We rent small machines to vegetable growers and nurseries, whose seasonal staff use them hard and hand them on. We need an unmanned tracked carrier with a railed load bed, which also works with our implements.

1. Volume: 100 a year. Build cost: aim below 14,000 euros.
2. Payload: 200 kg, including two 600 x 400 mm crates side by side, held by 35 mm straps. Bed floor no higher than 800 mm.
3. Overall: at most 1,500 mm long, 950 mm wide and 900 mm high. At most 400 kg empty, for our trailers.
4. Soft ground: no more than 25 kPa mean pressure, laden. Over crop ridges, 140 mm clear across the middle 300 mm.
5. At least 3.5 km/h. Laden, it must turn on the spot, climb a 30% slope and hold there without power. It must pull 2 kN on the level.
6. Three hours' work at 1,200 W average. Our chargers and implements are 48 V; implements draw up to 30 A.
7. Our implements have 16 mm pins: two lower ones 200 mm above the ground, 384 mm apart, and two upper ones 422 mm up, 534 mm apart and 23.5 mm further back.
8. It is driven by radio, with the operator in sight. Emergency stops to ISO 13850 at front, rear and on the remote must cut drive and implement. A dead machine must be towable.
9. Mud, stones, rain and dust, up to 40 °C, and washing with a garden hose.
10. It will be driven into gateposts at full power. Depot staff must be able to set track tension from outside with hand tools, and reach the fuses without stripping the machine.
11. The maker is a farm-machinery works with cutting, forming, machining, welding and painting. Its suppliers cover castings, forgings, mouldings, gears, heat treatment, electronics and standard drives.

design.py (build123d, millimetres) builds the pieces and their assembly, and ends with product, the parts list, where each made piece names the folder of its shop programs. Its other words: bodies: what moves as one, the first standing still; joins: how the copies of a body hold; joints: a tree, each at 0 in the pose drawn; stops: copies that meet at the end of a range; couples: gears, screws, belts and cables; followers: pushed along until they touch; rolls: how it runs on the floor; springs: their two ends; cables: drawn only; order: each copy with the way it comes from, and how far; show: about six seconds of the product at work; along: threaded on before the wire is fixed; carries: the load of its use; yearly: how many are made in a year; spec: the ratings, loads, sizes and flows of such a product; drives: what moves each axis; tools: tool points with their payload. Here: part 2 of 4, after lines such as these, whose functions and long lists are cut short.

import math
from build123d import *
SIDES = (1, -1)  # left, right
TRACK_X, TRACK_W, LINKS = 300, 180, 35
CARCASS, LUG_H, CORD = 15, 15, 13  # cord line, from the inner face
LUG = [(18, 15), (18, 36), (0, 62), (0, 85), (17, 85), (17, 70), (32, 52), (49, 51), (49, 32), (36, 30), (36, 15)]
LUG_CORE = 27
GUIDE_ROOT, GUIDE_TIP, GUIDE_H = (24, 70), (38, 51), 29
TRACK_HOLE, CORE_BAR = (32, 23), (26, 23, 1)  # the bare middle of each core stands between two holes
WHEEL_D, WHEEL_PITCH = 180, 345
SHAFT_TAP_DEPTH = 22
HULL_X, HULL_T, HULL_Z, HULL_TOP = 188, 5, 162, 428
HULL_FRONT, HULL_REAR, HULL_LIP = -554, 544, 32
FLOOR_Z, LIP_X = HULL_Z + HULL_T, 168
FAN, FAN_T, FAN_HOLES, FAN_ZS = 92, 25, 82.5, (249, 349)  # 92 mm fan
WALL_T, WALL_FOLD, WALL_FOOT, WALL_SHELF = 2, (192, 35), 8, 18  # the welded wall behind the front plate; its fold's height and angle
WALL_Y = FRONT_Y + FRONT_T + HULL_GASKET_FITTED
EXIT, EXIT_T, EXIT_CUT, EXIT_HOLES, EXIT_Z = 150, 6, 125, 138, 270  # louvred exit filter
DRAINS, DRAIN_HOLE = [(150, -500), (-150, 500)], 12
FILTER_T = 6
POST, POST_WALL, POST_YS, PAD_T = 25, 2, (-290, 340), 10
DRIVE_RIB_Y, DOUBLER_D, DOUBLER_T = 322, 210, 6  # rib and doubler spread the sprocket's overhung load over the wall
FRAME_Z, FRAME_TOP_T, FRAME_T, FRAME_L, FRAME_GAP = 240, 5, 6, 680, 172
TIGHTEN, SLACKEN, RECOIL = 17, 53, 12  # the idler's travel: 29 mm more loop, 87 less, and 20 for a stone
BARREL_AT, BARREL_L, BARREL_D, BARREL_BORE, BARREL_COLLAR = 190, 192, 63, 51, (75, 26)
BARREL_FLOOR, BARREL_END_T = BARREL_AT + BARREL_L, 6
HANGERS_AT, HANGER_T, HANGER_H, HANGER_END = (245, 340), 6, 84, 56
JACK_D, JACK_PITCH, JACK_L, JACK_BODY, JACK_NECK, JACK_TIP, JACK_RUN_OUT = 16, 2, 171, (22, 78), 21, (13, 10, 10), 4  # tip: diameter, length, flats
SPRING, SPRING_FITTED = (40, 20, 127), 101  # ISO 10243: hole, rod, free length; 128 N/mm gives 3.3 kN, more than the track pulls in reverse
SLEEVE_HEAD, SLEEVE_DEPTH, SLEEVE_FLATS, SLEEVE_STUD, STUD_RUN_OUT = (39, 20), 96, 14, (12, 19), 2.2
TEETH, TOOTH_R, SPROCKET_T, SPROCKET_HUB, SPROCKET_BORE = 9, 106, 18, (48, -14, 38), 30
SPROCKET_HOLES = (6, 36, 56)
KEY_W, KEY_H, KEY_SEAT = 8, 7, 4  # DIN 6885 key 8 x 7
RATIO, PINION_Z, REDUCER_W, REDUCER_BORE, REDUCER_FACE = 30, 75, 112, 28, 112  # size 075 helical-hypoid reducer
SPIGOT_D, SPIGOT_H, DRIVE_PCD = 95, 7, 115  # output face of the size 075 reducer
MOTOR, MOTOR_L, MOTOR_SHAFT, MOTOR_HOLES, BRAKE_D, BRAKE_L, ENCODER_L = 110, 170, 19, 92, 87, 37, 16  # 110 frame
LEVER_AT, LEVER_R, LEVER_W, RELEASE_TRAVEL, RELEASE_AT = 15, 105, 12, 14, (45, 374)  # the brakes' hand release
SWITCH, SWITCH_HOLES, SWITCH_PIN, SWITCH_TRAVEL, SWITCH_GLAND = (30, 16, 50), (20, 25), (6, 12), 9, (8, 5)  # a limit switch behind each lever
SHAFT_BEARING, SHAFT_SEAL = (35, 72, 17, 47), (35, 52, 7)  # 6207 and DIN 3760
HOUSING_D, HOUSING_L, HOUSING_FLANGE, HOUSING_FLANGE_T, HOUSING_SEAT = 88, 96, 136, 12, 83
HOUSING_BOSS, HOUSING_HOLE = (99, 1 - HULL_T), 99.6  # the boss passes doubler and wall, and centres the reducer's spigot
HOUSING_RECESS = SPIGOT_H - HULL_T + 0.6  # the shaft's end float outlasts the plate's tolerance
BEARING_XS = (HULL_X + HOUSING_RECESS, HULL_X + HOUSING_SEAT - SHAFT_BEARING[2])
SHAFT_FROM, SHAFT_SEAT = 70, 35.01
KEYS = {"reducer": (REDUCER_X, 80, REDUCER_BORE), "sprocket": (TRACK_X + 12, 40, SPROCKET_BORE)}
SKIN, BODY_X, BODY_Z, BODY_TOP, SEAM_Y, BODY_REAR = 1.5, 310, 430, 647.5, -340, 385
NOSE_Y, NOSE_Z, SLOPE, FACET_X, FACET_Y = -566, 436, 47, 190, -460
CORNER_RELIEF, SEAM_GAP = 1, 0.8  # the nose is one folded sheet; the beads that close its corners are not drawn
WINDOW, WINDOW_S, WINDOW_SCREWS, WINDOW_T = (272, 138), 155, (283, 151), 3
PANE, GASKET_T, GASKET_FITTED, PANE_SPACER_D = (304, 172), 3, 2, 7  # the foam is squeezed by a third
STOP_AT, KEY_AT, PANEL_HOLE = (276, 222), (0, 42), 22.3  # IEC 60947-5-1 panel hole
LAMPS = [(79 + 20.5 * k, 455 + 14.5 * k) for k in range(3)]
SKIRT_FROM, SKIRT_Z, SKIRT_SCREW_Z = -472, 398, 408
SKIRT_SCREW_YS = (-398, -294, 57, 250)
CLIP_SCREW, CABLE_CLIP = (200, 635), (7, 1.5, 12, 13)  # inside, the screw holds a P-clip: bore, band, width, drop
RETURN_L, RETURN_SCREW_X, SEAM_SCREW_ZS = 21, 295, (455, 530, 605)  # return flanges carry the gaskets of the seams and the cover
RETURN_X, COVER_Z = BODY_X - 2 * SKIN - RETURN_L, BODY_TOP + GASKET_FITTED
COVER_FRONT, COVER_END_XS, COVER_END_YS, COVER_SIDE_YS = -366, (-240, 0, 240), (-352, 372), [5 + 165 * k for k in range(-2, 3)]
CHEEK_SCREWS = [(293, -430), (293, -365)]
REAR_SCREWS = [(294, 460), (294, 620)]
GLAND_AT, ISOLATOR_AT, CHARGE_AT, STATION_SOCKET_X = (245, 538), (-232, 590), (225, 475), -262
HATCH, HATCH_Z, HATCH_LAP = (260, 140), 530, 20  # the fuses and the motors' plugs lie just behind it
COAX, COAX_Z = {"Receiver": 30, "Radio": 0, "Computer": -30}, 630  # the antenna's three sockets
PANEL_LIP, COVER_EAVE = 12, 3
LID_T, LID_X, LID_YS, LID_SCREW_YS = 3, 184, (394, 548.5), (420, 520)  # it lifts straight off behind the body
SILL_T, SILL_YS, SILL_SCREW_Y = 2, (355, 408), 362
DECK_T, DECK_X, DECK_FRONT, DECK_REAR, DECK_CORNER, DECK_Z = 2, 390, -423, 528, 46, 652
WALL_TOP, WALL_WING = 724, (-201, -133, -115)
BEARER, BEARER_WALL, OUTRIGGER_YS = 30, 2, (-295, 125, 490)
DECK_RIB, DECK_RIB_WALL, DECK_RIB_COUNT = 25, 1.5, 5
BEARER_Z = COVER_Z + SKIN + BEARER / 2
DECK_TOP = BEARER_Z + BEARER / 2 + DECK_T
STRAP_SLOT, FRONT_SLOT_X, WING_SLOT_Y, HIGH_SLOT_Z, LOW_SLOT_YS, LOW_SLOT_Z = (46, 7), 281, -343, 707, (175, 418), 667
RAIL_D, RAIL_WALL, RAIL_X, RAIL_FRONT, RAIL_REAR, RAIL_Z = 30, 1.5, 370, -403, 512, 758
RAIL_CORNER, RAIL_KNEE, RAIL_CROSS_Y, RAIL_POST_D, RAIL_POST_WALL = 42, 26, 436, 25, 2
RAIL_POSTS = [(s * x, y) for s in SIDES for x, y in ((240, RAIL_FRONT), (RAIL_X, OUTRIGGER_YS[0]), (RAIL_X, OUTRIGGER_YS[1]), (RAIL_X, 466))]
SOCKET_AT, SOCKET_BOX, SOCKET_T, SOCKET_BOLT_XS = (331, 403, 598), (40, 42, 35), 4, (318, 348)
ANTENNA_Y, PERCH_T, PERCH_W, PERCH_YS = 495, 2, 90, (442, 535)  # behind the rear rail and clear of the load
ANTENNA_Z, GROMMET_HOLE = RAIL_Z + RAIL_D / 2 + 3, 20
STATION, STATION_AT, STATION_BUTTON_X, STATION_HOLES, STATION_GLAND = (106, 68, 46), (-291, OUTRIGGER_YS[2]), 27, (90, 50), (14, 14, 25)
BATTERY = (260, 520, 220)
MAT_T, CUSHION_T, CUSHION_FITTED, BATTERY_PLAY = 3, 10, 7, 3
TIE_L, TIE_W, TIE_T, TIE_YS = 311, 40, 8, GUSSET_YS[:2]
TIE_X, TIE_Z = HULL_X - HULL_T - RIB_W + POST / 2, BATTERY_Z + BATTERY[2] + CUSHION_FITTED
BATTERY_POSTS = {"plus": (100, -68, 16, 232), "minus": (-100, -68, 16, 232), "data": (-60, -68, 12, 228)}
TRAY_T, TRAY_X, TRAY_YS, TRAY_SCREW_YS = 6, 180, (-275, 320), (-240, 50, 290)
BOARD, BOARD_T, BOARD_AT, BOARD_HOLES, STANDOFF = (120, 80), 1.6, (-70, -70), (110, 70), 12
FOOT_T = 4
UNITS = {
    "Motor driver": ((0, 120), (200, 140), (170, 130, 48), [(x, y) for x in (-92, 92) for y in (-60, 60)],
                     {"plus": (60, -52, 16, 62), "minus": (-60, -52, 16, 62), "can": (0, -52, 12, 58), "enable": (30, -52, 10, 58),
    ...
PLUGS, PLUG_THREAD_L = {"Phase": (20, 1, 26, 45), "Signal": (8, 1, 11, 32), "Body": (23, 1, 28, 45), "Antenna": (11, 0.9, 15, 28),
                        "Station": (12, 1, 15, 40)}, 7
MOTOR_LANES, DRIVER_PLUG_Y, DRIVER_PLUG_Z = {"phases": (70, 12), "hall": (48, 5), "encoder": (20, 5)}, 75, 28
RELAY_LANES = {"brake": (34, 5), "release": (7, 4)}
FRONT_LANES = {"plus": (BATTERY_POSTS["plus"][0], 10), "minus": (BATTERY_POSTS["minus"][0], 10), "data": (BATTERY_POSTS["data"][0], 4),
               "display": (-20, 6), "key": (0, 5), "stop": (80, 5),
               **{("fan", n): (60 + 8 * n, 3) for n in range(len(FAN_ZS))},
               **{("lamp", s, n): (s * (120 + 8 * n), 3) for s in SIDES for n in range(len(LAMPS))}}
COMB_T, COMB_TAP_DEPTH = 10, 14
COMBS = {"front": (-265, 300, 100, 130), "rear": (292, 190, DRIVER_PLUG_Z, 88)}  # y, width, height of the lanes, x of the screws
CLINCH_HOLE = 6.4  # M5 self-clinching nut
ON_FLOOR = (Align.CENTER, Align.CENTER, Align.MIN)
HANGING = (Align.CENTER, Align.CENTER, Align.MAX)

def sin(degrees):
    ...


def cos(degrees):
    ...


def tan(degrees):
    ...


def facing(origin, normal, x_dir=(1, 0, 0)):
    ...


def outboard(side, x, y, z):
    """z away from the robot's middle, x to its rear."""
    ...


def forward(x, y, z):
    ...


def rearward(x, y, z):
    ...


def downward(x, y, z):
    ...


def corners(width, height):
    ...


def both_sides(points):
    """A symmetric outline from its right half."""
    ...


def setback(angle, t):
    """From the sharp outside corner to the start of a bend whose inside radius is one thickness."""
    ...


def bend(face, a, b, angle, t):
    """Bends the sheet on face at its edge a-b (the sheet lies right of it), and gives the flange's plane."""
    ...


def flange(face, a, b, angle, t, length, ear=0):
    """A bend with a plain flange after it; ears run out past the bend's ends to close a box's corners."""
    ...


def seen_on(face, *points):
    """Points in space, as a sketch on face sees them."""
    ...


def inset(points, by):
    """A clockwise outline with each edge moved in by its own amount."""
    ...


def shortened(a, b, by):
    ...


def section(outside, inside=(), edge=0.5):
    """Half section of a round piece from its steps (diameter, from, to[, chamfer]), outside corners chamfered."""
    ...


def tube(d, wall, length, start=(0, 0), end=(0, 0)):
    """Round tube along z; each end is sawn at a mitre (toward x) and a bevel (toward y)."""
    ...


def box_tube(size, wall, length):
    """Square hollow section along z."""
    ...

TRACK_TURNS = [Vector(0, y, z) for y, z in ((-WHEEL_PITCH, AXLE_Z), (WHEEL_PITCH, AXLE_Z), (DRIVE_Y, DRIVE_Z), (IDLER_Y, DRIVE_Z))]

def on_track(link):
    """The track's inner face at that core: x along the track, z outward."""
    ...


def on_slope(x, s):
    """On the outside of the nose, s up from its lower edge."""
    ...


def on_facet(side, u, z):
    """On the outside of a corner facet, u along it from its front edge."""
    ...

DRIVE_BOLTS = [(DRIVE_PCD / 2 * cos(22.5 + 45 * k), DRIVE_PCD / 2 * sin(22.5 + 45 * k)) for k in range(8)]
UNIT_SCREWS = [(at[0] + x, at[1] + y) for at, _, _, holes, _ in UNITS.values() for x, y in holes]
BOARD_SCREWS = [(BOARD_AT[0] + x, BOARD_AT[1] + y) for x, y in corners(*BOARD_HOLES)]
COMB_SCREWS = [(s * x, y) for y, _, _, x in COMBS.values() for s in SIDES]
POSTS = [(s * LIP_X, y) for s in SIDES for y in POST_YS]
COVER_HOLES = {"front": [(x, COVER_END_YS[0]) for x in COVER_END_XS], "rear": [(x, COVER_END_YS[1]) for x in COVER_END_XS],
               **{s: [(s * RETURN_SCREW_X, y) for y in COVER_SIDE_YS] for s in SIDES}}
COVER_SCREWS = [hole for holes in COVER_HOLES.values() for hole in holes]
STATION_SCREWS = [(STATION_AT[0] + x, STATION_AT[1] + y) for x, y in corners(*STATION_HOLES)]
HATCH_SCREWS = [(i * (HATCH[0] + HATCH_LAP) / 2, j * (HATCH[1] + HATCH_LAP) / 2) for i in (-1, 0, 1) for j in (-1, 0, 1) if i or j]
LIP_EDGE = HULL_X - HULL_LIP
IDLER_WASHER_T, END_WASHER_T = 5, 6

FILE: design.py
def make_barrel_hanger():
    """Two of them carry the barrel between the frame's sides, and space these for welding."""
    half = FRAME_GAP / 2
    with BuildPart() as part:
        with BuildSketch():
            Polygon(*both_sides([(BARREL_D / 3, -HANGER_H / 2), (half, -HANGER_END / 2), (half, HANGER_END / 2), (BARREL_D / 3, HANGER_H / 2)]), align=None)
            Circle(BARREL_D / 2 + 0.2, mode=Mode.SUBTRACT)
        extrude(amount=HANGER_T / 2, both=True)
    return part.part


def cut_flats(across, z, length):
    """Two flats on a round, facing y."""
    with Locations(*((0, s * (across / 2 + 5), z) for s in SIDES)):
        Box(4 * across, 10, length, align=ON_FLOOR, mode=Mode.SUBTRACT)


JACK_FRONT = -JACK_NECK - JACK_TIP[1]


def make_tension_screw():
    """Its origin is on the shoulder that bears on the crown; M16 at both ends."""
    (body, body_l), (tip, tip_l, flats) = JACK_BODY, JACK_TIP
    with BuildPart() as part:
        revolve(section([(tip, JACK_FRONT, -JACK_NECK), (JACK_D, -JACK_NECK, 0, 1.2), (body, 0, body_l), (JACK_D, body_l, JACK_L, 1.6)]), Axis.Z)
        cut_flats(flats, JACK_FRONT, tip_l)
    return part.part


SLEEVE_STOP = SLEEVE_HEAD[1] + SPRING_FITTED - RECOIL
SLEEVE_SHOULDER = SLEEVE_HEAD[1] + SPRING_FITTED + BARREL_END_T
SPRING_SLEEVE_L = SLEEVE_SHOULDER + SLEEVE_STUD[1]


def make_spring_sleeve():
    """The tension screw's nut. It keeps the spring's preload between its head and a lock nut behind the barrel; the shoulders of its flats end the recoil."""
    head, head_l = SLEEVE_HEAD
    with BuildPart() as part:
        revolve(section([(head, 0, head_l), (SPRING[1], head_l, SLEEVE_SHOULDER), (SLEEVE_STUD[0], SLEEVE_SHOULDER, SPRING_SLEEVE_L, 1.2)]), Axis.Z)  # M12 stud
        cut_flats(SLEEVE_FLATS, SLEEVE_STOP, SLEEVE_SHOULDER - SLEEVE_STOP)
        with Locations(downward(0, 0, 0)):  # M16
            Hole(JACK_D / 2, SLEEVE_DEPTH)
    return part.part


# ============================================================ Drive

def sprocket_casting(stock=0):
    """Parted in its middle plane; stock stands on both ends of the hub."""
    root, (hub, back, front), (holes, hole_d, hole_r) = WHEEL_D / 2 - 0.1, SPROCKET_HUB, SPROCKET_HOLES
    with BuildPart() as part:
        with BuildSketch() as disc:
            Circle(root)
            with PolarLocations(0, TEETH):
                Polygon((root - 4, -13.5), (TOOTH_R, -6), (TOOTH_R, 6), (root - 4, 13.5), align=None)
            fillet(disc.vertices(), 4)
        extrude(amount=SPROCKET_T / 2, both=True, taper=2)
        with BuildSketch(Plane.XZ) as boss:
            Polygon((0, back - stock), (hub / 2 + 1 - stock * tan(2), back - stock), (hub / 2 + 1 - back * tan(2), 0),
                    (hub / 2 - stock * tan(2), front + stock), (0, front + stock), align=None)
        revolve(axis=Axis.Z)
        fillet([e for e in part.edges().filter_by(GeomType.CIRCLE) if abs(abs(e.arc_center.Z) - SPROCKET_T / 2) < 0.01 and hub / 2 < e.radius < hub], 3)
        with PolarLocations(hole_r, holes, start_angle=30):
            Cone(hole_d / 2, hole_d / 2 + 0.5, 12, align=ON_FLOOR, mode=Mode.SUBTRACT)
            Cone(hole_d / 2 + 0.5, hole_d / 2, 12, align=HANGING, mode=Mode.SUBTRACT)
    return part.part


SPROCKET_KEYWAY, KEYWAY_CORNER = SPROCKET_BORE / 2 + 3.3, 0.5


def make_sprocket():
    with BuildPart() as part:
        add(sprocket_casting())
        with BuildSketch():
            Circle(SPROCKET_BORE / 2)
            RectangleRounded(SPROCKET_KEYWAY, KEY_W, KEYWAY_CORNER, align=(Align.MIN, Align.CENTER))
        extrude(amount=SPROCKET_HUB[2], both=True, mode=Mode.SUBTRACT)
    return part.part


SHAFT_END = TRACK_X + SPROCKET_HUB[2] - 1


def make_drive_shaft():
    width = SHAFT_BEARING[2]
    inner, outer, hub = BEARING_XS[0], BEARING_XS[1], TRACK_X + SPROCKET_HUB[1]
    with BuildPart() as part:
        revolve(section([(REDUCER_BORE - 0.02, SHAFT_FROM, inner - 1, 1), (SHAFT_SEAT, inner - 1, inner + width), (42, inner + width, outer),
                         (SHAFT_SEAT, outer, hub, 1), (SPROCKET_BORE - 0.02, hub, SHAFT_END, 1)]), Axis.Z)
        for middle, length, d in KEYS.values():
            with BuildSketch(Plane((d / 2 - KEY_SEAT, 0, middle), (0, 0, 1), (1, 0, 0))):
                SlotOverall(length, KEY_W)
            extrude(amount=KEY_H, mode=Mode.SUBTRACT)
        with Locations((0, 0, SHAFT_END)):  # M10
            Hole(5, SHAFT_TAP_DEPTH)
    return part.part


FLANGE_TOP = DOUBLER_T + HOUSING_FLANGE_T


def make_bearing_housing():
    """Its origin is on the outside of the hull's wall."""
    (boss, foot), recess, seal = HOUSING_BOSS, HOUSING_RECESS, HOUSING_L - SHAFT_SEAL[2]
    with BuildPart() as part:
        revolve(section([(boss, foot, DOUBLER_T), (HOUSING_FLANGE, DOUBLER_T, FLANGE_TOP), (HOUSING_D, FLANGE_TOP, HOUSING_L, 2)],
                        [(SPIGOT_D + 0.04, foot, recess), (SHAFT_BEARING[1], recess, HOUSING_SEAT, 1), (62, HOUSING_SEAT, HOUSING_SEAT + 2),
                         (44, HOUSING_SEAT + 2, seal), (SHAFT_SEAL[1], seal, HOUSING_L)]), Axis.Z)
        with Locations(*((x, y, FLANGE_TOP) for x, y in DRIVE_BOLTS)):
            Hole(4.5)
    return part.part


RACE_SPACER = (71.8, 63, BEARING_XS[1] - BEARING_XS[0] - SHAFT_BEARING[2])


def make_race_spacer():
    outside, bore, length = RACE_SPACER
    with BuildPart() as part:
        revolve(section([(outside, 0, length)], [(bore, 0, length)]), Axis.Z)
    return part.part


def make_end_washer():
    with BuildPart() as part:
        revolve(section([(37, 0, END_WASHER_T, 1)], [(10.5, 0, END_WASHER_T)]), Axis.Z)
    return part.part


# ============================================================ Body

def make_nose():
    t, foot, gap = SKIN, BODY_Z - SKIN, SEAM_GAP
    apex, top = (FACET_Y - NOSE_Y) / cos(SLOPE), (BODY_TOP - NOSE_Z) / sin(SLOPE)
    apex_z = NOSE_Z + apex * sin(SLOPE)
    face = Plane(on_slope(0, 0).position, (-1, 0, 0), (0, sin(SLOPE), -cos(SLOPE)))
    facet_angle = face.z_dir.get_angle(-Plane(on_facet(1, 0, 0)).z_dir)
    angles = [facet_angle, 90, SLOPE, 90, facet_angle, 90 - SLOPE]
    rim = inset(both_sides([(-FACET_X, 0), (-BODY_X, apex), (-BODY_X, top)]), [setback(a, t) for a in angles])
    edges = [shortened(a, b, CORNER_RELIEF) for a, b in zip(rim, rim[1:] + rim[:1])]
    with BuildPart() as part:
        with BuildSketch(face):
            Polygon(*(end for edge in edges for end in edge), align=None)
            with Locations((0, WINDOW_S)):
                RectangleRounded(*WINDOW, 1.5, mode=Mode.SUBTRACT)
                with Locations(*corners(*WINDOW_SCREWS)):
                    Circle(2.25, mode=Mode.SUBTRACT)
            with Locations(*((-x, s) for x, s in (STOP_AT, KEY_AT))):
                Circle(PANEL_HOLE / 2, mode=Mode.SUBTRACT)
        extrude(amount=t)
        flange(face, *edges[5], angles[5], t, NOSE_Z - foot - setback(angles[5], t))
        crest, end = NOSE_Y + top * cos(SLOPE), SEAM_Y - GASKET_FITTED / 2
        roof = flange(face, *edges[2], SLOPE, t, end - crest - setback(SLOPE, t))
        with BuildSketch(roof):
            with Locations(*seen_on(roof, *((x, y, 0) for x, y in COVER_HOLES["front"]))):
                Circle(CLINCH_HOLE / 2)
        extrude(amount=t, mode=Mode.SUBTRACT)
        width = math.hypot(BODY_X - FACET_X, FACET_Y - NOSE_Y)
        for s, facet_edge, cheek_edge in ((1, edges[0], edges[1]), (-1, edges[4], edges[3])):
            facet = bend(face, *facet_edge, facet_angle, t)
            seam = [(width - gap, apex_z - 5), (width - gap, foot), (gap, foot), (gap, NOSE_Z - 3)]
            with BuildSketch(facet):
                Polygon(*[(0, 0), (math.dist(*facet_edge), 0)][::s], *seen_on(facet, *(on_facet(s, u, z).position for u, z in seam)), align=None)
                with Locations(*seen_on(facet, *(on_facet(s, u, z).position for u, z in LAMPS))):
                    Circle(6.1, mode=Mode.SUBTRACT)
            extrude(amount=t)
            cheek = bend(face, *cheek_edge, 90, t)
            sill, fold = BODY_Z + 2 * t, end - 2 * t
            seam = [(crest + 6, BODY_TOP), (fold, BODY_TOP), (fold, sill), (FACET_Y + gap, sill), (FACET_Y + gap, apex_z - 6)]
            with BuildSketch(cheek):
                Polygon(*[(0, 0), (math.dist(*cheek_edge), 0)][::s], *seen_on(cheek, *((0, y, z) for y, z in seam)), align=None)
            extrude(amount=t)
            sole = flange(cheek, *seen_on(cheek, (0, FACET_Y + gap, sill), (0, fold, sill))[::s], 90, t, 24)
            with BuildSketch(sole):
                with Locations(*seen_on(sole, *((s * x, y, 0) for x, y in CHEEK_SCREWS))):
                    Circle(CLINCH_HOLE / 2)
            extrude(amount=t, mode=Mode.SUBTRACT)
            root, low, high, ear = BODY_X - 2 * t, sill + CORNER_RELIEF, BODY_TOP - t - 0.5, 3.5
            lip = bend(cheek, *seen_on(cheek, (0, fold, low), (0, fold, high))[::s], 90, t)
            outline = [(root, low), (root - ear, low - ear), (RETURN_X, low - ear), (RETURN_X, high - 24), (root - 8, high), (root, high)]
            with BuildSketch(lip):  # its top is cut back to pass the brake's punch
                Polygon(*seen_on(lip, *((s * x, 0, z) for x, z in outline))[::s], align=None)
                with Locations(*seen_on(lip, *((s * RETURN_SCREW_X, 0, z) for z in SEAM_SCREW_ZS))):
                    Circle(CLINCH_HOLE / 2, mode=Mode.SUBTRACT)
            extrude(amount=t)
    return part.part


NOSE_OPENING = WALL_Y + 2 * WALL_T + WALL_SHELF


def make_nose_floor():
    """Welded into the nose, it leaves that open only toward the tub."""
    rim = both_sides([(BODY_X, FACET_Y), (FACET_X, NOSE_Y)])
    with BuildPart() as part:
        with BuildSketch() as plate:
            Polygon(*inset(rim, [SKIN + 0.2, SKIN, SKIN + 0.2, 0.5])[::-1], align=None)
            with Locations((0, NOSE_OPENING)):
                RectangleRounded(2 * LIP_EDGE, 2 * (FACET_Y - NOSE_OPENING), 6, align=(Align.CENTER, Align.MIN), mode=Mode.SUBTRACT)
            fillet(plate.vertices().filter_by(lambda v: abs(v.X) > BODY_X - 10), 1)
        extrude(amount=SKIN)
    return part.part


def make_nose_seal():
    half, back = HULL_X + SKIN, SKIRT_FROM - 1
    with BuildPart() as part:
        with BuildSketch():
            Polygon(*both_sides([(half, HULL_FRONT), (half, back), (LIP_EDGE, back), (LIP_EDGE, NOSE_OPENING)]), align=None)
        extrude(amount=GASKET_T)
    return part.part


PANEL_Z = BODY_Z + GASKET_FITTED


def make_left_side():
    """The pinholes at its folded corners are stopped with seam sealer, which is not drawn"""
    t, relief = SKIN, CORNER_RELIEF
    inner, outer, front, rear = HULL_X + 2 * t, BODY_X - 2 * t, SEAM_Y + GASKET_FITTED / 2 + 2 * t, BODY_REAR - 2 * t
    sill = BODY_Z + t
    length, height = rear - front, BODY_TOP - 2 * t - sill
    with BuildPart() as part:
        floor = Plane.XY.offset(BODY_Z - t)
        with BuildSketch(floor):
            Polygon((inner, rear), (inner, NOSE_Y + 4), (outer, FACET_Y + 0.5), (outer, rear), align=None)
            with Locations(*CHEEK_SCREWS):
                Circle(3, mode=Mode.SUBTRACT)
            with Locations((outer, front - 1), (inner, SKIRT_FROM - 1)):  # bend reliefs
                SlotOverall(6, 2, mode=Mode.SUBTRACT)
        extrude(amount=t)
        skirt = flange(floor, (inner, SKIRT_FROM), (inner, rear), -90, t, BODY_Z - 2 * t - SKIRT_Z)
        with BuildSketch(skirt):
            with Locations(*seen_on(skirt, *((0, y, SKIRT_SCREW_Z) for y in SKIRT_SCREW_YS))):
                Circle(3)
        extrude(amount=t, mode=Mode.SUBTRACT)
        wall = flange(floor, (outer, rear), (outer, front), 90, t, height)
        with BuildSketch(wall):
            with Locations(*seen_on(wall, (0, *CLIP_SCREW))):
                Circle(2.75)
        extrude(amount=t, mode=Mode.SUBTRACT)
        rim = flange(wall, (relief, height), (length - relief, height), 90, t, RETURN_L, ear=3.5)
        with BuildSketch(rim):
            with Locations(*seen_on(rim, *((x, y, 0) for x, y in COVER_HOLES[1]))):
                Circle(CLINCH_HOLE / 2)
        extrude(amount=t, mode=Mode.SUBTRACT)
        lip = flange(wall, (length, height - relief), (length, relief), 90, t, RETURN_L, ear=2)
        with BuildSketch(lip):
            with Locations(*seen_on(lip, *((RETURN_SCREW_X, 0, z) for z in SEAM_SCREW_ZS))):
                Circle(3)
        extrude(amount=t, mode=Mode.SUBTRACT)
        back = flange(wall, (0, PANEL_Z + 2 * t + 0.5 - sill), (0, height - relief), 90, t, 24)
        with BuildSketch(back):
            with Locations(*seen_on(back, *((x, 0, z) for x, z in REAR_SCREWS))):
                Circle(CLINCH_HOLE / 2)
        extrude(amount=t, mode=Mode.SUBTRACT)
    return part.part


def make_right_side():
    with BuildPart() as part:
        add(mirror(make_left_side(), Plane.YZ, mode=Mode.PRIVATE))
    return part.part


def make_seam_gasket():
    """Between the return flanges of cheek and side, from the floor to the cover's gasket."""
    with BuildPart() as part:
        with BuildSketch():
            with Locations((RETURN_X, BODY_Z)):
                Rectangle(BODY_X - 1 - RETURN_X, BODY_TOP - BODY_Z, align=Align.MIN)
            with Locations(*((RETURN_SCREW_X, z) for z in SEAM_SCREW_ZS)):
                Circle(3, mode=Mode.SUBTRACT)
        extrude(amount=GASKET_T / 2, both=True)
    return part.part


def make_top_cover():
    with BuildPart() as part:
        with BuildSketch():
            with Locations((0, COVER_FRONT)):
                RectangleRounded(2 * (BODY_X + COVER_EAVE), BODY_REAR + SKIN + COVER_EAVE - COVER_FRONT, 3, align=(Align.CENTER, Align.MIN))
            with Locations(*COVER_SCREWS):
                Circle(3, mode=Mode.SUBTRACT)
            with Locations(*POSTS):
                Circle(5, mode=Mode.SUBTRACT)
        extrude(amount=SKIN)
    return part.part


def make_cover_gasket():
    front, rear = SEAM_Y - GASKET_FITTED / 2, BODY_REAR - SKIN - RETURN_L
    with BuildPart() as part:
        with BuildSketch():
            with Locations((0, COVER_FRONT)):
                RectangleRounded(2 * BODY_X, BODY_REAR + SKIN - COVER_FRONT, 2, align=(Align.CENTER, Align.MIN))
            with Locations((0, front)):
                RectangleRounded(2 * RETURN_X - 4, rear - front, 3, align=(Align.CENTER, Align.MIN), mode=Mode.SUBTRACT)
            with Locations(*COVER_SCREWS):
                Circle(3, mode=Mode.SUBTRACT)
        extrude(amount=GASKET_T)
    return part.part


def make_rear_panel():
    t, half, rim = SKIN, BODY_X - 2 * SKIN, RETURN_X - 0.5
    fold, top = PANEL_Z + 2 * t, BODY_TOP - 2 * t
    with BuildPart() as part:
        with BuildSketch() as plate:
            Polygon(*both_sides([(half, fold), (half, BODY_TOP), (rim + t, BODY_TOP), (rim + t, top - 1), (rim, top - 1), (rim, top)]), align=None)
            fillet(plate.vertices().group_by(Axis.Y)[-1].filter_by(lambda v: abs(v.X) > half - 1), 2)
            with Locations(*((s * x, z) for s in SIDES for x, z in REAR_SCREWS)):
                Circle(3, mode=Mode.SUBTRACT)
            with Locations(GLAND_AT):
                Circle(12.7, mode=Mode.SUBTRACT)
            with Locations(ISOLATOR_AT, CHARGE_AT):
                Circle(20.2, mode=Mode.SUBTRACT)
            with Locations(*((x, COAX_Z) for x in (*COAX.values(), STATION_SOCKET_X))):
                Circle(6.1, mode=Mode.SUBTRACT)
            with Locations((0, HATCH_Z)):
                RectangleRounded(*HATCH, 10, mode=Mode.SUBTRACT)
                with Locations(*HATCH_SCREWS):
                    Circle(CLINCH_HOLE / 2, mode=Mode.SUBTRACT)
        extrude(amount=t)
        flange(Plane.XY, (half, fold), (-half, fold), 90, t, PANEL_LIP)
        shelf = flange(Plane.XY, (-rim, top), (rim, top), 90, t, RETURN_L)
        with BuildSketch(shelf):
            with Locations(*seen_on(shelf, *((x, 0, BODY_REAR + t - y) for x, y in COVER_HOLES["rear"]))):
                Circle(CLINCH_HOLE / 2)
        extrude(amount=t, mode=Mode.SUBTRACT)
    return part.part


def make_rear_seal():
    half, wing = BODY_X - 2 * SKIN - 0.5, BODY_REAR - 2 * SKIN
    with BuildPart() as part:
        with BuildSketch():
            Polygon(*both_sides([(half, wing - PANEL_LIP + SKIN), (half, wing), (LID_X, wing), (LID_X, SILL_YS[1])]), align=None)
        extrude(amount=GASKET_T)
    return part.part

def hatch_sheet(t, open_middle):
    with BuildPart() as part:
        with BuildSketch():
            RectangleRounded(HATCH[0] + 2 * HATCH_LAP, HATCH[1] + 2 * HATCH_LAP, 10)
            if open_middle:
                RectangleRounded(*HATCH, 10, mode=Mode.SUBTRACT)
            with Locations(*HATCH_SCREWS):
                Circle(3, mode=Mode.SUBTRACT)
        extrude(amount=t)
    return part.part


def make_hatch():
    return hatch_sheet(SKIN, False)


def make_hatch_gasket():
    return hatch_sheet(GASKET_T, True)


def make_window():
    with BuildPart() as part:
        with BuildSketch():
            RectangleRounded(*PANE, 6)
            with Locations(*corners(*WINDOW_SCREWS)):
                Circle(PANE_SPACER_D / 2 + 0.5, mode=Mode.SUBTRACT)
        extrude(amount=WINDOW_T)
    return part.part


def make_window_gasket():
    with BuildPart() as part:
        with BuildSketch():
            RectangleRounded(*PANE, 6)
            RectangleRounded(*WINDOW, 1.5, mode=Mode.SUBTRACT)
            with Locations(*corners(*WINDOW_SCREWS)):
                Circle(PANE_SPACER_D / 2, mode=Mode.SUBTRACT)
        extrude(amount=GASKET_T)
    return part.part


# ============================================================ Deck and rail

def make_deck_plate():
    t = DECK_T
    half, front, depth = DECK_X - 3 * t, DECK_FRONT + 3 * t, DECK_TOP - DECK_Z - 2 * t
    nose, flank = DECK_X - DECK_CORNER - 4, DECK_FRONT + DECK_CORNER + 4
    with BuildPart() as part:
        face = Plane((0, 0, 0), (-1, 0, 0), (0, 0, -1))
        with BuildSketch(face):
            Polygon(*both_sides([(nose, front), (half, flank), (half, DECK_REAR), (half - 6, DECK_REAR + BEARER / 2)]), align=None)
            with Locations(*POSTS, *((-x, OUTRIGGER_YS[2]) for x in SOCKET_BOLT_XS)):  # for the screws below
                Circle(8, mode=Mode.SUBTRACT)
            with Locations((0, ANTENNA_Y)):
                Circle(GROMMET_HOLE / 2, mode=Mode.SUBTRACT)
            with Locations(*((-x, y) for x, y in STATION_SCREWS)):
                Circle(2.25, mode=Mode.SUBTRACT)
            with Locations((-STATION_AT[0], STATION_AT[1] + STATION_GLAND[2])):
                Circle(STATION_GLAND[0] / 2 + 1, mode=Mode.SUBTRACT)
            with Locations(*RAIL_POSTS, *((s * RAIL_X, RAIL_REAR) for s in SIDES)):  # they mark and vent the posts for welding
                Circle(4, mode=Mode.SUBTRACT)
        extrude(amount=t)
        flange(face, (nose, front), (-nose, front), 90, t, depth)
        for s in SIDES:
            wing = flange(face, *[(s * half, DECK_REAR), (s * half, flank)][::s], 90, t, depth)
            with BuildSketch(wing):
                with Locations(*seen_on(wing, *((0, y, LOW_SLOT_Z - DECK_TOP) for y in LOW_SLOT_YS))):
                    SlotOverall(*STRAP_SLOT)
            extrude(amount=t, mode=Mode.SUBTRACT)
    return part.part


def make_deck_wall():
    t, height = DECK_T, WALL_TOP - DECK_Z
    half, slant = DECK_X - DECK_CORNER - setback(45, t), DECK_CORNER / sin(45) - 2 * setback(45, t)
    start = DECK_CORNER + setback(45, t)
    crest, knee, end = (y - DECK_FRONT for y in WALL_WING)
    with BuildPart() as part:
        face = Plane((0, 0, 0), (-1, 0, 0), (0, 1, 0))
        with BuildSketch(face):
            Rectangle(2 * half, height, align=(Align.CENTER, Align.MIN))
            with Locations(*((s * FRONT_SLOT_X, HIGH_SLOT_Z - DECK_Z) for s in SIDES)):
                SlotOverall(*STRAP_SLOT, mode=Mode.SUBTRACT)
        extrude(amount=t)
        for s in SIDES:
            corner = flange(face, *[(s * half, height), (s * half, 0)][::s], 45, t, slant)
            wing = bend(corner, (0, slant), (height, slant), 45, t)
            with BuildSketch(wing):
                Polygon(*seen_on(wing, *((0, y, z) for y, z in ((start, 0), (start, height), (crest, height), (knee, DECK_TOP - DECK_Z), (end, 0)))), align=None)
                with Locations(*seen_on(wing, (0, WING_SLOT_Y - DECK_FRONT, HIGH_SLOT_Z - DECK_Z))):
                    SlotOverall(*STRAP_SLOT, rotation=90, mode=Mode.SUBTRACT)
            extrude(amount=t)
    return part.part


BEARER_FROM = DECK_FRONT + 3 * DECK_T
BEARER_L, REAR_BAR_L = DECK_REAR - BEARER_FROM, 2 * (DECK_X - 3 * DECK_T)
OUTRIGGER_FROM = LIP_X + BEARER / 2
OUTRIGGER_L = DECK_X - 3 * DECK_T - OUTRIGGER_FROM
BEARER_HOLES = [y - BEARER_FROM for y in POST_YS]
OUTRIGGER_HOLES = [x - OUTRIGGER_FROM for x in SOCKET_BOLT_XS]


def bearer(length, holes):
    """The screws' heads pass the upper wall (+x) and bear on the lower."""
    with BuildPart() as part:
        add(box_tube(BEARER, BEARER_WALL, length))
        with Locations(*(facing((BEARER / 2, 0, z), (1, 0, 0), (0, 1, 0)) for z in holes)):
            CounterBoreHole(4.5, 8, BEARER / 2)
    return part.part


def make_deck_bearer():
    return bearer(BEARER_L, BEARER_HOLES)


def make_outrigger():
    return box_tube(BEARER, BEARER_WALL, OUTRIGGER_L)


def make_socket_outrigger():
    return bearer(OUTRIGGER_L, OUTRIGGER_HOLES)


def make_deck_rear_bar():
    return box_tube(BEARER, BEARER_WALL, REAR_BAR_L)


DECK_RIB_L = 2 * LIP_X - BEARER
DECK_RIB_YS = [DECK_FRONT + (DECK_REAR - DECK_FRONT) * (k + 1) / (DECK_RIB_COUNT + 1) for k in range(DECK_RIB_COUNT)]


def make_deck_rib():
    return box_tube(DECK_RIB, DECK_RIB_WALL, DECK_RIB_L)


MITRE = 22.5
# Rail tubes: length on the centre line, and the saw's mitre and bevel at each end
RAILS = {
    "front": (2 * (RAIL_X - RAIL_CORNER), (MITRE, 0), (-MITRE, 0)),
    "corner": (RAIL_CORNER / sin(45), (MITRE, 0), (-MITRE, 0)),
    "left": (RAIL_REAR - RAIL_KNEE - RAIL_FRONT - RAIL_CORNER, (MITRE, 0), (0, MITRE)),
    "right": (RAIL_REAR - RAIL_KNEE - RAIL_FRONT - RAIL_CORNER, (MITRE, 0), (0, -MITRE)),
    "knee": (RAIL_KNEE / sin(45), (MITRE, 0), (-MITRE, 0)),
    "leg": (RAIL_Z - RAIL_KNEE - DECK_TOP, (0, 0), (-MITRE, 0)),
}
COPE = 10  # a coped end stops this far short of the rail's centre line
RAIL_POST_L, RAIL_CROSS_L = RAIL_Z - DECK_TOP - COPE, 2 * (RAIL_X - COPE)


def make_front_rail():
    return tube(RAIL_D, RAIL_WALL, *RAILS["front"])


def make_rail_corner():
    return tube(RAIL_D, RAIL_WALL, *RAILS["corner"])


def make_left_rail():
    return tube(RAIL_D, RAIL_WALL, *RAILS["left"])


def make_right_rail():
    return tube(RAIL_D, RAIL_WALL, *RAILS["right"])


def make_rail_knee():
    return tube(RAIL_D, RAIL_WALL, *RAILS["knee"])


def make_rail_leg():
    return tube(RAIL_D, RAIL_WALL, *RAILS["leg"])


def coped(length, centres):
    with BuildPart() as part:
        add(tube(RAIL_POST_D, RAIL_POST_WALL, length))
        with Locations(*((0, 0, z) for z in centres)):
            Cylinder(RAIL_D / 2, 2 * RAIL_D, rotation=(0, 90, 0), mode=Mode.SUBTRACT)
    return part.part


def make_rail_post():
    return coped(RAIL_POST_L, [RAIL_POST_L + COPE])


def make_rear_rail():
    return coped(RAIL_CROSS_L, [-COPE, RAIL_CROSS_L + COPE])


def make_antenna_bracket():
    """A channel whose legs are coped to the rear rail."""
    t, (front, rear), rail = PERCH_T, PERCH_YS, RAIL_Z - ANTENNA_Z
    half = PERCH_W / 2 - 2 * t
    with BuildPart() as part:
        face = Plane((0, 0, 0), (-1, 0, 0), (0, 0, -1))
        with BuildSketch(face):
            Polygon(*both_sides([(half, front), (half, rear)]), align=None)
            with Locations((0, ANTENNA_Y)):
                Circle(6.2, mode=Mode.SUBTRACT)
        extrude(amount=t)
        for s in SIDES:
            leg = bend(face, *[(s * half, rear), (s * half, front)][::s], 90, t)
            low = 2 * rail + 2 * t
            with BuildSketch(leg):
                Polygon(*seen_on(leg, *((0, y, z) for y, z in ((front, -2 * t), (rear, -2 * t), (rear, -14), (front + 20, low), (front, low)))), align=None)
                with Locations(*seen_on(leg, (0, RAIL_CROSS_Y, rail))):
                    Circle(RAIL_POST_D / 2, mode=Mode.SUBTRACT)
            extrude(amount=t)
    return part.part


SOCKET_SCREWS = corners(SOCKET_BOX[0] - 10, SOCKET_BOX[1] - 10)
SOCKET_TOP = BEARER_Z - BEARER / 2


def make_socket_bracket():
    t, (x, y, z) = SOCKET_T, SOCKET_AT
    left, right, root = -SOCKET_BOX[0] / 2 - 2, SOCKET_BOX[0] / 2 + 2, 2 * t
    rear = OUTRIGGER_YS[2] + BEARER / 2 - y
    with BuildPart() as part:
        face = Plane((0, 0, 0), (-1, 0, 0), (0, 0, -1))
        with BuildSketch(face):
            Polygon(*((-a, b) for a, b in ((left, root), (right, root), (right + 8, 60), (right + 8, rear), (left - 4, rear), (left - 4, 60))), align=None)
            with Locations(*((x - at, OUTRIGGER_YS[2] - y) for at in SOCKET_BOLT_XS)):
                Circle(4.5, mode=Mode.SUBTRACT)
        extrude(amount=t)
        leg = flange(face, (-left, root), (-right, root), 90, t, SOCKET_TOP - z + SOCKET_BOX[1] / 2 + 2 - 2 * t)
        with BuildSketch(leg):
            with Locations(*seen_on(leg, (0, 0, z - SOCKET_TOP))):
                Circle(12.2)
                with Locations(*SOCKET_SCREWS):  # M4
                    Circle(2)
        extrude(amount=t, mode=Mode.SUBTRACT)
    return part.part


# ============================================================ Carriers of the electrics

def make_tray():
    with BuildPart() as part:
        with BuildSketch():
            with Locations((0, TRAY_YS[0])):
                RectangleRounded(2 * TRAY_X, TRAY_YS[1] - TRAY_YS[0], 6, align=(Align.CENTER, Align.MIN))
            with Locations(*((s * LIP_X, y) for s in SIDES for y in TRAY_SCREW_YS)):
                Circle(3, mode=Mode.SUBTRACT)
            with Locations(*UNIT_SCREWS):  # M4
                Circle(2, mode=Mode.SUBTRACT)
            with Locations(*BOARD_SCREWS):  # for M3 clinch standoffs
                Circle(2.1, mode=Mode.SUBTRACT)
            with Locations(*COMB_SCREWS):
                Circle(2.5, mode=Mode.SUBTRACT)
        extrude(amount=TRAY_T)
    return part.part


def comb(name, lanes):
    """Each cable is pressed into its lane through a throat that is narrower than it."""
    _, width, level, screw = COMBS[name]
    with BuildPart() as part:
        with BuildSketch() as plate:
            Rectangle(width, level + 10, align=(Align.CENTER, Align.MIN))
            fillet(plate.vertices().group_by(Axis.Y)[-1], 5)
            for x, d in lanes:
                with Locations((x, level)):
                    Circle(d / 2 + 0.2, mode=Mode.SUBTRACT)
                    Rectangle(0.8 * d, 12, align=(Align.CENTER, Align.MIN), mode=Mode.SUBTRACT)
            if name == "front":  # the cooling air passes here
                with Locations(*((s * screw / 2, level / 2 - 2) for s in SIDES)):
                    RectangleRounded(screw - 30, level - 32, 8, mode=Mode.SUBTRACT)
        extrude(amount=COMB_T / 2, both=True)
        with Locations(*(forward(s * screw, 0, 0) for s in SIDES)):  # M4
            Hole(2, COMB_TAP_DEPTH)
    return part.part


def make_front_comb():
    return comb("front", FRONT_LANES.values())


def make_rear_comb():
    return comb("rear", [(s * x, d) for s in SIDES for x, d in (MOTOR_LANES | RELAY_LANES).values()])


def make_tie_bar():
    """It holds the battery down, and the tops of two ribs apart."""
    with BuildPart() as part:
        with BuildSketch():
            RectangleRounded(TIE_L, TIE_W, 4)
            with Locations(*((s * TIE_X, 0) for s in SIDES)):
                Circle(4.5, mode=Mode.SUBTRACT)
        extrude(amount=TIE_T)
    return part.part


def make_battery_cushion():
    with BuildPart() as part:
        with BuildSketch():
            RectangleRounded(BATTERY[0] - 12, TIE_W, 4)
        extrude(amount=CUSHION_T)
    return part.part


def make_battery_mat():
    with BuildPart() as part:
        with BuildSketch():
            RectangleRounded(BATTERY[0], BATTERY[1] - 12, 10)
        extrude(amount=MAT_T)
    return part.part


def make_control_board():
    with BuildPart() as part:
        with BuildSketch():
            Rectangle(*BOARD)
            with Locations(*corners(*BOARD_HOLES)):
                Circle(1.6, mode=Mode.SUBTRACT)
        extrude(amount=BOARD_T)
    return part.part


# ============================================================ Bought units

def make_track():
    crown = WHEEL_D / 2 + CARCASS + LUG_H
    with BuildPart() as lugs:
        with BuildSketch(Plane.XY.offset(CARCASS + LUG_H + 1)):
            for s in SIDES:
                Polygon(*[(along - LUG_CORE, s * across) for along, across in LUG][::s], align=None)
        extrude(amount=-LUG_H - 7, taper=-10)
        with BuildSketch(Plane.XY.offset(-WHEEL_D / 2)):  # the lugs fall away toward the edges
            half = [(0, TRACK_W / 2 + 1), (crown - 10, TRACK_W / 2 + 1), (crown, TRACK_W / 2 - 18)]
            Polygon(*half, *((r, -y) for r, y in reversed(half)), align=None)
        revolve(axis=Axis((0, 0, -WHEEL_D / 2), (0, 1, 0)), mode=Mode.INTERSECT)
    with BuildPart() as guides:
        for s in SIDES:
            for z, length, (gap, span) in ((1, 40, GUIDE_ROOT), (-GUIDE_H, 14, GUIDE_TIP)):
                with BuildSketch(Plane.XY.offset(z)):
                    with Locations((0, s * (gap + span) / 4)):
                        Rectangle(length, (span - gap) / 2)
            loft(ruled=True)
    with BuildPart() as core:
        with Locations((0, 0, CARCASS + CORE_BAR[2])):
            Box(*CORE_BAR[:2], 2 * CORE_BAR[2], align=HANGING)
    with BuildPart() as part:
        for height, mode in ((CARCASS, Mode.ADD), (0, Mode.SUBTRACT)):
            with BuildSketch(Plane.YZ):
                Polygon(*((p.Y, p.Z) for p in TRACK_TURNS), align=None)
                offset(amount=WHEEL_D / 2 + height)
            extrude(amount=TRACK_W / 2, both=True, mode=mode)
        with Locations(*(on_track(k + 0.5) for k in range(LINKS))):
            Box(*TRACK_HOLE, 2 * CARCASS + 4, mode=Mode.SUBTRACT)
        with Locations(*(on_track(k) for k in range(LINKS))):
            add([lugs.part, guides.part, core.part], clean=False)
    return part.part


INPUT = Plane((0, 0, PINION_Z), (1, 0, 0), (0, -1, 0))


def make_reducer_case():
    with BuildPart() as part:
        with BuildSketch(Plane.YZ):
            RectangleRounded(150, 172, 14)
        extrude(amount=45, both=True)
        Cylinder(69, REDUCER_W, rotation=(0, 90, 0))
        Cylinder(SPIGOT_D / 2, REDUCER_W + 2 * SPIGOT_H, rotation=(0, 90, 0))
        with BuildSketch(INPUT.offset(-80)):
            Circle(44)
        extrude(amount=80 + REDUCER_FACE)
        with BuildSketch(INPUT.offset(REDUCER_FACE)):
            RectangleRounded(MOTOR, MOTOR, 8)
            with Locations(*corners(MOTOR_HOLES, MOTOR_HOLES)):  # M8
                Circle(4, mode=Mode.SUBTRACT)
        extrude(amount=-14)
        Cylinder(64, 60, rotation=(0, 90, 0), mode=Mode.SUBTRACT)
        Cylinder(22.55, 2 * REDUCER_W, rotation=(0, 90, 0), mode=Mode.SUBTRACT)
        with Locations(INPUT.offset(REDUCER_FACE)):
            CounterBoreHole(16.05, 35.02, 4, 180)
        for s in SIDES:
            with Locations(outboard(s, REDUCER_W / 2 + SPIGOT_H, 0, 0)):
                Hole(31, 3)
            with Locations(*(outboard(s, REDUCER_W / 2, y, z) for y, z in DRIVE_BOLTS)):  # M8
                Hole(4, 17)
    return part.part


def make_reducer_wheel():
    with BuildPart() as part:
        revolve(section([(45, -60, -29.9), (60, -29.9, -15), (120, -15, 15, 3), (60, 15, 29.9), (45, 29.9, 60)], [(REDUCER_BORE, -60, 60)]), Axis.Z)
        Box(REDUCER_BORE / 2 + 3.3, KEY_W, 120, align=(Align.MIN, Align.CENTER, Align.CENTER), mode=Mode.SUBTRACT)
    return part.part


def make_reducer_pinion():
    with BuildPart() as part:
        revolve(section([(32, 3.1, 60), (29, 60, 160), (32, 160, 179.9)]), Axis.Z)
        with BuildSketch():
            Circle(MOTOR_SHAFT / 2)
            Rectangle(MOTOR_SHAFT / 2 + 2.8, 6, align=(Align.MIN, Align.CENTER))
        extrude(amount=44, mode=Mode.SUBTRACT)
    return part.part


MOTOR_GLANDS = {"phases": (70, 14, -78), "hall": (70, -14, -78)}
BRAKE_PLUG, ENCODER_PLUG = (BRAKE_D / 2 + 8, 0, 8 - MOTOR_L - BRAKE_L), (38, 0, -MOTOR_L - BRAKE_L - ENCODER_L / 2)


def make_motor_stator():
    with BuildPart() as part:
        with BuildSketch():
            RectangleRounded(MOTOR, MOTOR, 8)
            with Locations(*corners(MOTOR_HOLES, MOTOR_HOLES)):
                Circle(4.5, mode=Mode.SUBTRACT)
        extrude(amount=-12)
        with BuildSketch():
            Circle(49)
            with PolarLocations(49, 24):  # cooling ribs
                Rectangle(8, 4)
        extrude(amount=-MOTOR_L)
        Cylinder(35, 3, align=ON_FLOOR)
        with Locations((64, 0, -116)):
            Box(40, 56, 56)
        with Locations(*MOTOR_GLANDS.values()):
            Cylinder(10, 10, align=HANGING)
        with Locations((0, 0, -MOTOR_L / 2)):
            Cylinder(29, MOTOR_L - 44, mode=Mode.SUBTRACT)
        Cylinder(10.05, 3 * MOTOR_L, mode=Mode.SUBTRACT)
    return part.part


def make_motor_rotor():
    disc = -MOTOR_L - 6
    with BuildPart() as part:
        revolve(section([(8, ENCODER_PLUG[2], disc - 8), (72, disc - 8, disc), (20, disc, 23 - MOTOR_L), (57, 23 - MOTOR_L, -23),
                         (20, -23, 3), (MOTOR_SHAFT, 3, 40)]), Axis.Z)
        with Locations((0, 0, 22)):
            Box(MOTOR_SHAFT / 2 + 2.5, 6, 30, align=(Align.MIN, Align.CENTER, Align.CENTER))
    return part.part


def make_motor_brake():
    with BuildPart() as part:
        revolve(section([(BRAKE_D, -MOTOR_L - BRAKE_L, -MOTOR_L, 2)], [(10, -MOTOR_L - BRAKE_L, -MOTOR_L - 14.3), (76, -MOTOR_L - 14.3, -MOTOR_L)]), Axis.Z)
        with Locations(facing(BRAKE_PLUG, (1, 0, 0), (0, 1, 0))):
            Cylinder(5, 12, align=HANGING)
        with Locations(*(outboard(s, BRAKE_D / 2 - 1, 0, -MOTOR_L - LEVER_AT) for s in SIDES)):  # the lever's pivots
            Cylinder(3, 6, align=ON_FLOOR)
    return part.part


def make_brake_lever():
    inside, t = BRAKE_D / 2 + 1.5, 3
    with BuildPart() as part:
        with BuildSketch():
            Circle(inside + t)
            Rectangle(LEVER_W, LEVER_R + 6, align=(Align.CENTER, Align.MAX))
            Circle(inside, mode=Mode.SUBTRACT)
            with Locations((0, 7)):
                Rectangle(2 * BRAKE_D, BRAKE_D, align=(Align.CENTER, Align.MIN), mode=Mode.SUBTRACT)
        extrude(amount=LEVER_W / 2, both=True)
        Cylinder(3.05, 2 * BRAKE_D, rotation=(0, 90, 0), mode=Mode.SUBTRACT)
    return part.part


ADJUSTER, RELEASE_DEPTH = (13, 10, 16), 40  # flats, head, thread; depth behind the wall
RELEASE_ROD = RELEASE_DEPTH + RELEASE_TRAVEL + 2


def make_cable_adjuster():
    flats, head, length = ADJUSTER
    with BuildPart() as part:
        add(hexagon(flats, head))
        revolve(section([(8, -length, 1)]), Axis.Z)
        with Locations((0, 0, head)):
            Hole(2.7)
    return part.part


def make_release_body():
    with BuildPart() as part:
        revolve(section([(12, -RELEASE_DEPTH, 0), (20, 0, 8)], [(6.1, -RELEASE_DEPTH, 8)]), Axis.Z)
    return part.part


def make_release_knob():
    with BuildPart() as part:
        revolve(section([(6, -RELEASE_ROD, 8), (14, 8, 22), (28, 22, 32, 3)]), Axis.Z)
    return part.part


def make_release_switch():
    """Its plunger looks along z."""
    (pin, stroke), (gland, gland_l) = SWITCH_PIN, SWITCH_GLAND
    with BuildPart() as part:
        Box(*SWITCH, align=HANGING)
        fillet(part.edges().filter_by(Axis.Y), 2)
        Cylinder(gland / 2, SWITCH[2] + gland_l, align=HANGING)
        Hole(pin / 2 + 0.05, stroke + SWITCH_TRAVEL)
        with Locations(*((s * SWITCH_HOLES[0] / 2, 0, -SWITCH_HOLES[1]) for s in SIDES)):
            Cylinder(2.2, SWITCH[1], rotation=(90, 0, 0), mode=Mode.SUBTRACT)
    return part.part


def make_switch_plunger():
    pin, stroke = SWITCH_PIN
    with BuildPart() as part:
        revolve(section([(pin, -stroke, stroke, 0)]), Axis.Z)
        fillet(part.edges().sort_by(Axis.Z)[-1], 2.5)
    return part.part


def make_motor_encoder():
    top = -MOTOR_L - BRAKE_L
    with BuildPart() as part:
        revolve(section([(58, top - ENCODER_L, top, 2)]), Axis.Z)
        with Locations((0, 0, top)):
            Hole(4.1, ENCODER_L - 6)
        with Locations(facing(ENCODER_PLUG, (1, 0, 0), (0, 1, 0))):
            Cylinder(5, 12, align=HANGING)
    return part.part


def cased(size, terminals):
    """A unit's case with the terminals on its lid."""
    with BuildPart() as part:
        Box(*size, align=ON_FLOOR)
        fillet(part.edges().filter_by(Axis.Z), min(size[:2]) / 16)
        for x, y, d, height in terminals.values():
            with Locations((x, y)):
                Cylinder(d / 2, height, align=ON_FLOOR)
    return part.part


def tray_unit(name, fins=0):
    _, base, size, holes, terminals = UNITS[name]
    with BuildPart() as part:
        with BuildSketch():
            RectangleRounded(*base, 4)
            with Locations(*holes):
                Circle(2.25, mode=Mode.SUBTRACT)
        extrude(amount=FOOT_T)
        add(cased(size, terminals))
        if fins:
            clear = next(iter(terminals.values()))[1]
            with Locations((0, -math.copysign(size[1] / 8, clear), size[2])):
                with GridLocations(size[0] / (fins + 1), 1, fins, 1):
                    Box(2.5, size[1] * 0.6, 8, align=ON_FLOOR)
    return part.part


def make_battery():
    with BuildPart() as part:
        add(cased(BATTERY, BATTERY_POSTS))
        chamfer(part.edges().filter_by_position(Axis.Z, BATTERY[2], BATTERY[2]).filter_by(Axis.Y), 3)
    return part.part


DRIVER_SOCKETS = [(s * x, name, "Phase" if name == "phases" else "Signal") for s in SIDES for name, (x, _) in MOTOR_LANES.items()]


def make_motor_driver():
    with BuildPart() as part:
        add(tray_unit("Motor driver", 14))
        for x, _, kind in DRIVER_SOCKETS:
            with Locations(rearward(x, DRIVER_PLUG_Y, DRIVER_PLUG_Z)):
                Cylinder(PLUGS[kind][0] / 2, 12, align=HANGING)
    return part.part


def make_plug(kind):
    """Its origin is on the end face of its socket."""
    d, _, outside, length = PLUGS[kind]
    with BuildPart() as part:
        revolve(section([(outside, -PLUG_THREAD_L, length / 2), (0.75 * outside, length / 2, length - PLUG_THREAD_L)]), Axis.Z)
        Cylinder(d / 2, PLUG_THREAD_L, align=HANGING, mode=Mode.SUBTRACT)
    return part.part


def make_contactor():
    return tray_unit("Contactor")


def make_tool_contactor():
    return tray_unit("Tool contactor")


def make_radio():
    return tray_unit("Radio")


def make_body_socket():
    return tray_unit("Body socket")


def make_main_fuse():
    return tray_unit("Main fuse")


def make_converter():
    return tray_unit("Converter", 8)


def make_fuse_block():
    return tray_unit("Fuse block")


def make_safety_relay():
    return tray_unit("Safety relay")


def make_computer():
    return tray_unit("Computer", 16)


def make_receiver():
    return tray_unit("Receiver")


def make_fan():
    with BuildPart() as part:
        with BuildSketch():
            RectangleRounded(FAN, FAN, 5)
            Circle(FAN / 2 - 2, mode=Mode.SUBTRACT)
            with Locations(*corners(FAN_HOLES, FAN_HOLES)):
                Circle(2.2, mode=Mode.SUBTRACT)
            Circle(17)
        extrude(amount=FAN_T)
        with BuildSketch():
            with PolarLocations(FAN / 3, 4):
                Rectangle(FAN / 3 - 1, 3)
        extrude(amount=3)
        with Locations((0, 0, 14)):
            with PolarLocations(29, 7):
                Box(27, 22, 1.5, rotation=(40, 0, 0))
    return part.part


def make_fan_filter():
    with BuildPart() as part:
        with BuildSketch():
            RectangleRounded(FAN, FAN, 5)
            with Locations(*corners(FAN_HOLES, FAN_HOLES)):
                Circle(2.2, mode=Mode.SUBTRACT)
            with GridLocations(8.4, 8.4, 9, 9):  # mesh
                Rectangle(7.4, 7.4, mode=Mode.SUBTRACT)
        extrude(amount=FILTER_T)
    return part.part


def make_exit_filter():
    """The mat behind its louvres is not drawn"""
    with BuildPart() as part:
        with BuildSketch():
            RectangleRounded(EXIT, EXIT, 6)
            with Locations(*corners(EXIT_HOLES, EXIT_HOLES)):
                Circle(2.25, mode=Mode.SUBTRACT)
        extrude(amount=EXIT_T)
        with BuildSketch():
            RectangleRounded(EXIT_CUT - 1, EXIT_CUT - 1, 2)
        extrude(amount=-20)
        Box(EXIT_CUT - 7, EXIT_CUT - 7, 60, mode=Mode.SUBTRACT)
        with Locations((0, 0, -2)):
            with GridLocations(1, 11.5, 1, 10):
                Box(EXIT_CUT - 5, 1.5, 20, rotation=(-45, 0, 0))
    return part.part


def make_drain_valve():
    with BuildPart() as part:
        revolve(section([(18, -1.5, 0), (DRAIN_HOLE, 0, HULL_T), (DRAIN_HOLE + 0.8, HULL_T, HULL_T + 2, 0.3)]), Axis.Z)
        with Locations((0, 0, HULL_T + 2)):
            Hole(4, HULL_T + 2)
    return part.part


DISPLAY_T = 24


def make_display():
    with BuildPart() as part:
        with BuildSketch():
            RectangleRounded(*PANE, 6)
        extrude(amount=-12)
        Box(240, 130, DISPLAY_T, align=HANGING)
        Cylinder(7, DISPLAY_T + 6, align=HANGING)
        Box(222, 126, 1, align=HANGING, mode=Mode.SUBTRACT)
        with Locations(*corners(*WINDOW_SCREWS)):  # M4
            Hole(2, 10)
    return part.part


SWITCH_DEPTH, LAMP_DEPTH, STOP_TRAVEL, RESET_TRAVEL = 36, 20, 4, 3


def make_stop_body():
    with BuildPart() as part:
        revolve(section([(22, -SWITCH_DEPTH, 0), (36, 0, 4), (31, 4, 20)]), Axis.Z)
        with Locations((0, 0, 20)):
            Hole(9.05, 14)
    return part.part


def make_stop_head():
    with BuildPart() as part:
        revolve(section([(18, 8 + STOP_TRAVEL, 20 + STOP_TRAVEL), (46, 20 + STOP_TRAVEL, 35, 0), (32, 35, 37, 1.5)]), Axis.Z)
        fillet(part.edges().filter_by(GeomType.CIRCLE).filter_by(lambda e: e.radius > 22), 3.5)
    return part.part


def make_control_station():
    """A closed case with the bezels of its stop and reset buttons; its lead leaves through the deck."""
    gland, gland_l, gland_y = STATION_GLAND
    with BuildPart() as part:
        Box(*STATION, align=ON_FLOOR)
        fillet(part.edges().filter_by(Axis.Z), 5)
        fillet(part.faces().sort_by(Axis.Z)[-1].edges(), 2)
        for x, d, height, bore, depth in ((-STATION_BUTTON_X, 31, 20, 18.1, 14), (STATION_BUTTON_X, 30, 10, 20.1, 8)):
            with Locations((x, 0, STATION[2] + height)):
                Cylinder(d / 2, height, align=HANGING)
                Hole(bore / 2, depth)
        with Locations((0, gland_y)):
            Cylinder(gland / 2, gland_l, align=HANGING)
        with Locations(*(downward(x, y, 0) for x, y in corners(*STATION_HOLES))):  # M4
            Hole(2, 10)
    return part.part


def make_reset_cap():
    with BuildPart() as part:
        revolve(section([(20, 2 + RESET_TRAVEL, 11)]), Axis.Z)
    return part.part


def make_key_switch():
    with BuildPart() as part:
        revolve(section([(22, -SWITCH_DEPTH, 0), (38, 0, 2), (35, 2, 12), (33, 12, 27, 2)]), Axis.Z)
        with Locations((0, 0, 27)):
            Hole(9.05, 20)
    return part.part


def make_key_barrel():
    with BuildPart() as part:
        revolve(section([(18, 7, 28)]), Axis.Z)
        with Locations((0, 0, 28)):
            Box(9, 2.4, 5, align=ON_FLOOR)
    return part.part


def make_key_bow():
    with BuildPart() as part:
        with BuildSketch(Plane.XZ):
            with Locations((0, 33)):
                RectangleRounded(25, 20, 5, align=(Align.CENTER, Align.MIN))
            with Locations((0, 48)):
                Circle(2, mode=Mode.SUBTRACT)
        extrude(amount=2.5, both=True)
    return part.part


def make_lamp():
    with BuildPart() as part:
        revolve(section([(12, -LAMP_DEPTH, 0), (14, 0, 1.5), (10, 1.5, 3, 1.2)]), Axis.Z)
    return part.part


ISOLATOR_DEPTH, ISOLATOR_STUD = 52, 11


def make_isolator():
    with BuildPart() as part:
        revolve(section([(40, 12 - ISOLATOR_DEPTH, 0), (60, 0, 6), (44, 6, 16, 2)]), Axis.Z)
        with Locations((0, 0, 16)):
            Box(12, 42, 14, align=ON_FLOOR)
        with Locations(*((s * ISOLATOR_STUD, 0) for s in SIDES)):
            Cylinder(7, ISOLATOR_DEPTH, align=HANGING)
    return part.part


def make_charge_socket():
    with BuildPart() as part:
        revolve(section([(40, -SWITCH_DEPTH, 0), (54, 0, 4), (46, 4, 18, 2)]), Axis.Z)
    return part.part


GLAND_L, CONDUIT_SEAT = (14, 26), 10


def make_gland():
    with BuildPart() as part:
        revolve(section([(25, -GLAND_L[0], 0), (29, 0, GLAND_L[1], 3)], [(11.4, -GLAND_L[0], CONDUIT_SEAT), (16.5, CONDUIT_SEAT, GLAND_L[1])]), Axis.Z)
        with BuildSketch():
            RegularPolygon(15, 6, major_radius=False)
            Circle(10, mode=Mode.SUBTRACT)
        extrude(amount=6)
    return part.part


def make_grommet():
    d = GROMMET_HOLE
    with BuildPart() as part:
        revolve(section([(d + 1.2, -DECK_T - 3, -DECK_T, 0.3), (d, -DECK_T, 0), (d + 6, 0, 2)], [(d - 4, -DECK_T - 3, 2)]), Axis.Z)
    return part.part


COAX_DEPTH, COAX_NOSE = 14, 12


def make_panel_socket(kind):
    with BuildPart() as part:
        revolve(section([(12, -COAX_DEPTH, 0), (17, 0, 3), (PLUGS[kind][0], 3, COAX_NOSE)]), Axis.Z)
    return part.part


def make_cable_clip():
    """Its origin is on the wall at its screw; the cables pass along x."""
    bore, t, width, drop = CABLE_CLIP
    with BuildPart() as part:
        with BuildSketch(Plane.YZ):
            with Locations((-drop, 0)):
                Rectangle(drop + width / 2, t, align=Align.MIN)
            with Locations((-drop, bore / 2 + t)):
                Circle(bore / 2 + t)
                Circle(bore / 2, mode=Mode.SUBTRACT)
        extrude(amount=width / 2, both=True)
        Hole(2.65)
    return part.part


def make_antenna():
    with BuildPart() as part:
        revolve(section([(12, -14, 0), (70, 0, 18, 0)]), Axis.Z)
        fillet(part.edges().sort_by(Axis.Z)[-1], 10)
    return part.part


SOCKET_PLUG = 20


def make_tool_socket():
    with BuildPart() as part:
        Box(*SOCKET_BOX, align=ON_FLOOR)
        fillet(part.edges().filter_by(Axis.Z), 4)
        Cylinder(12, SOCKET_PLUG, align=HANGING)
        with Locations(*((x, y, SOCKET_BOX[2]) for x, y in SOCKET_SCREWS)):
            Hole(2.25)
        with Locations((0, 0, SOCKET_BOX[2])):  # its sprung lid
            Cylinder(14, 4, align=ON_FLOOR)
    return part.part
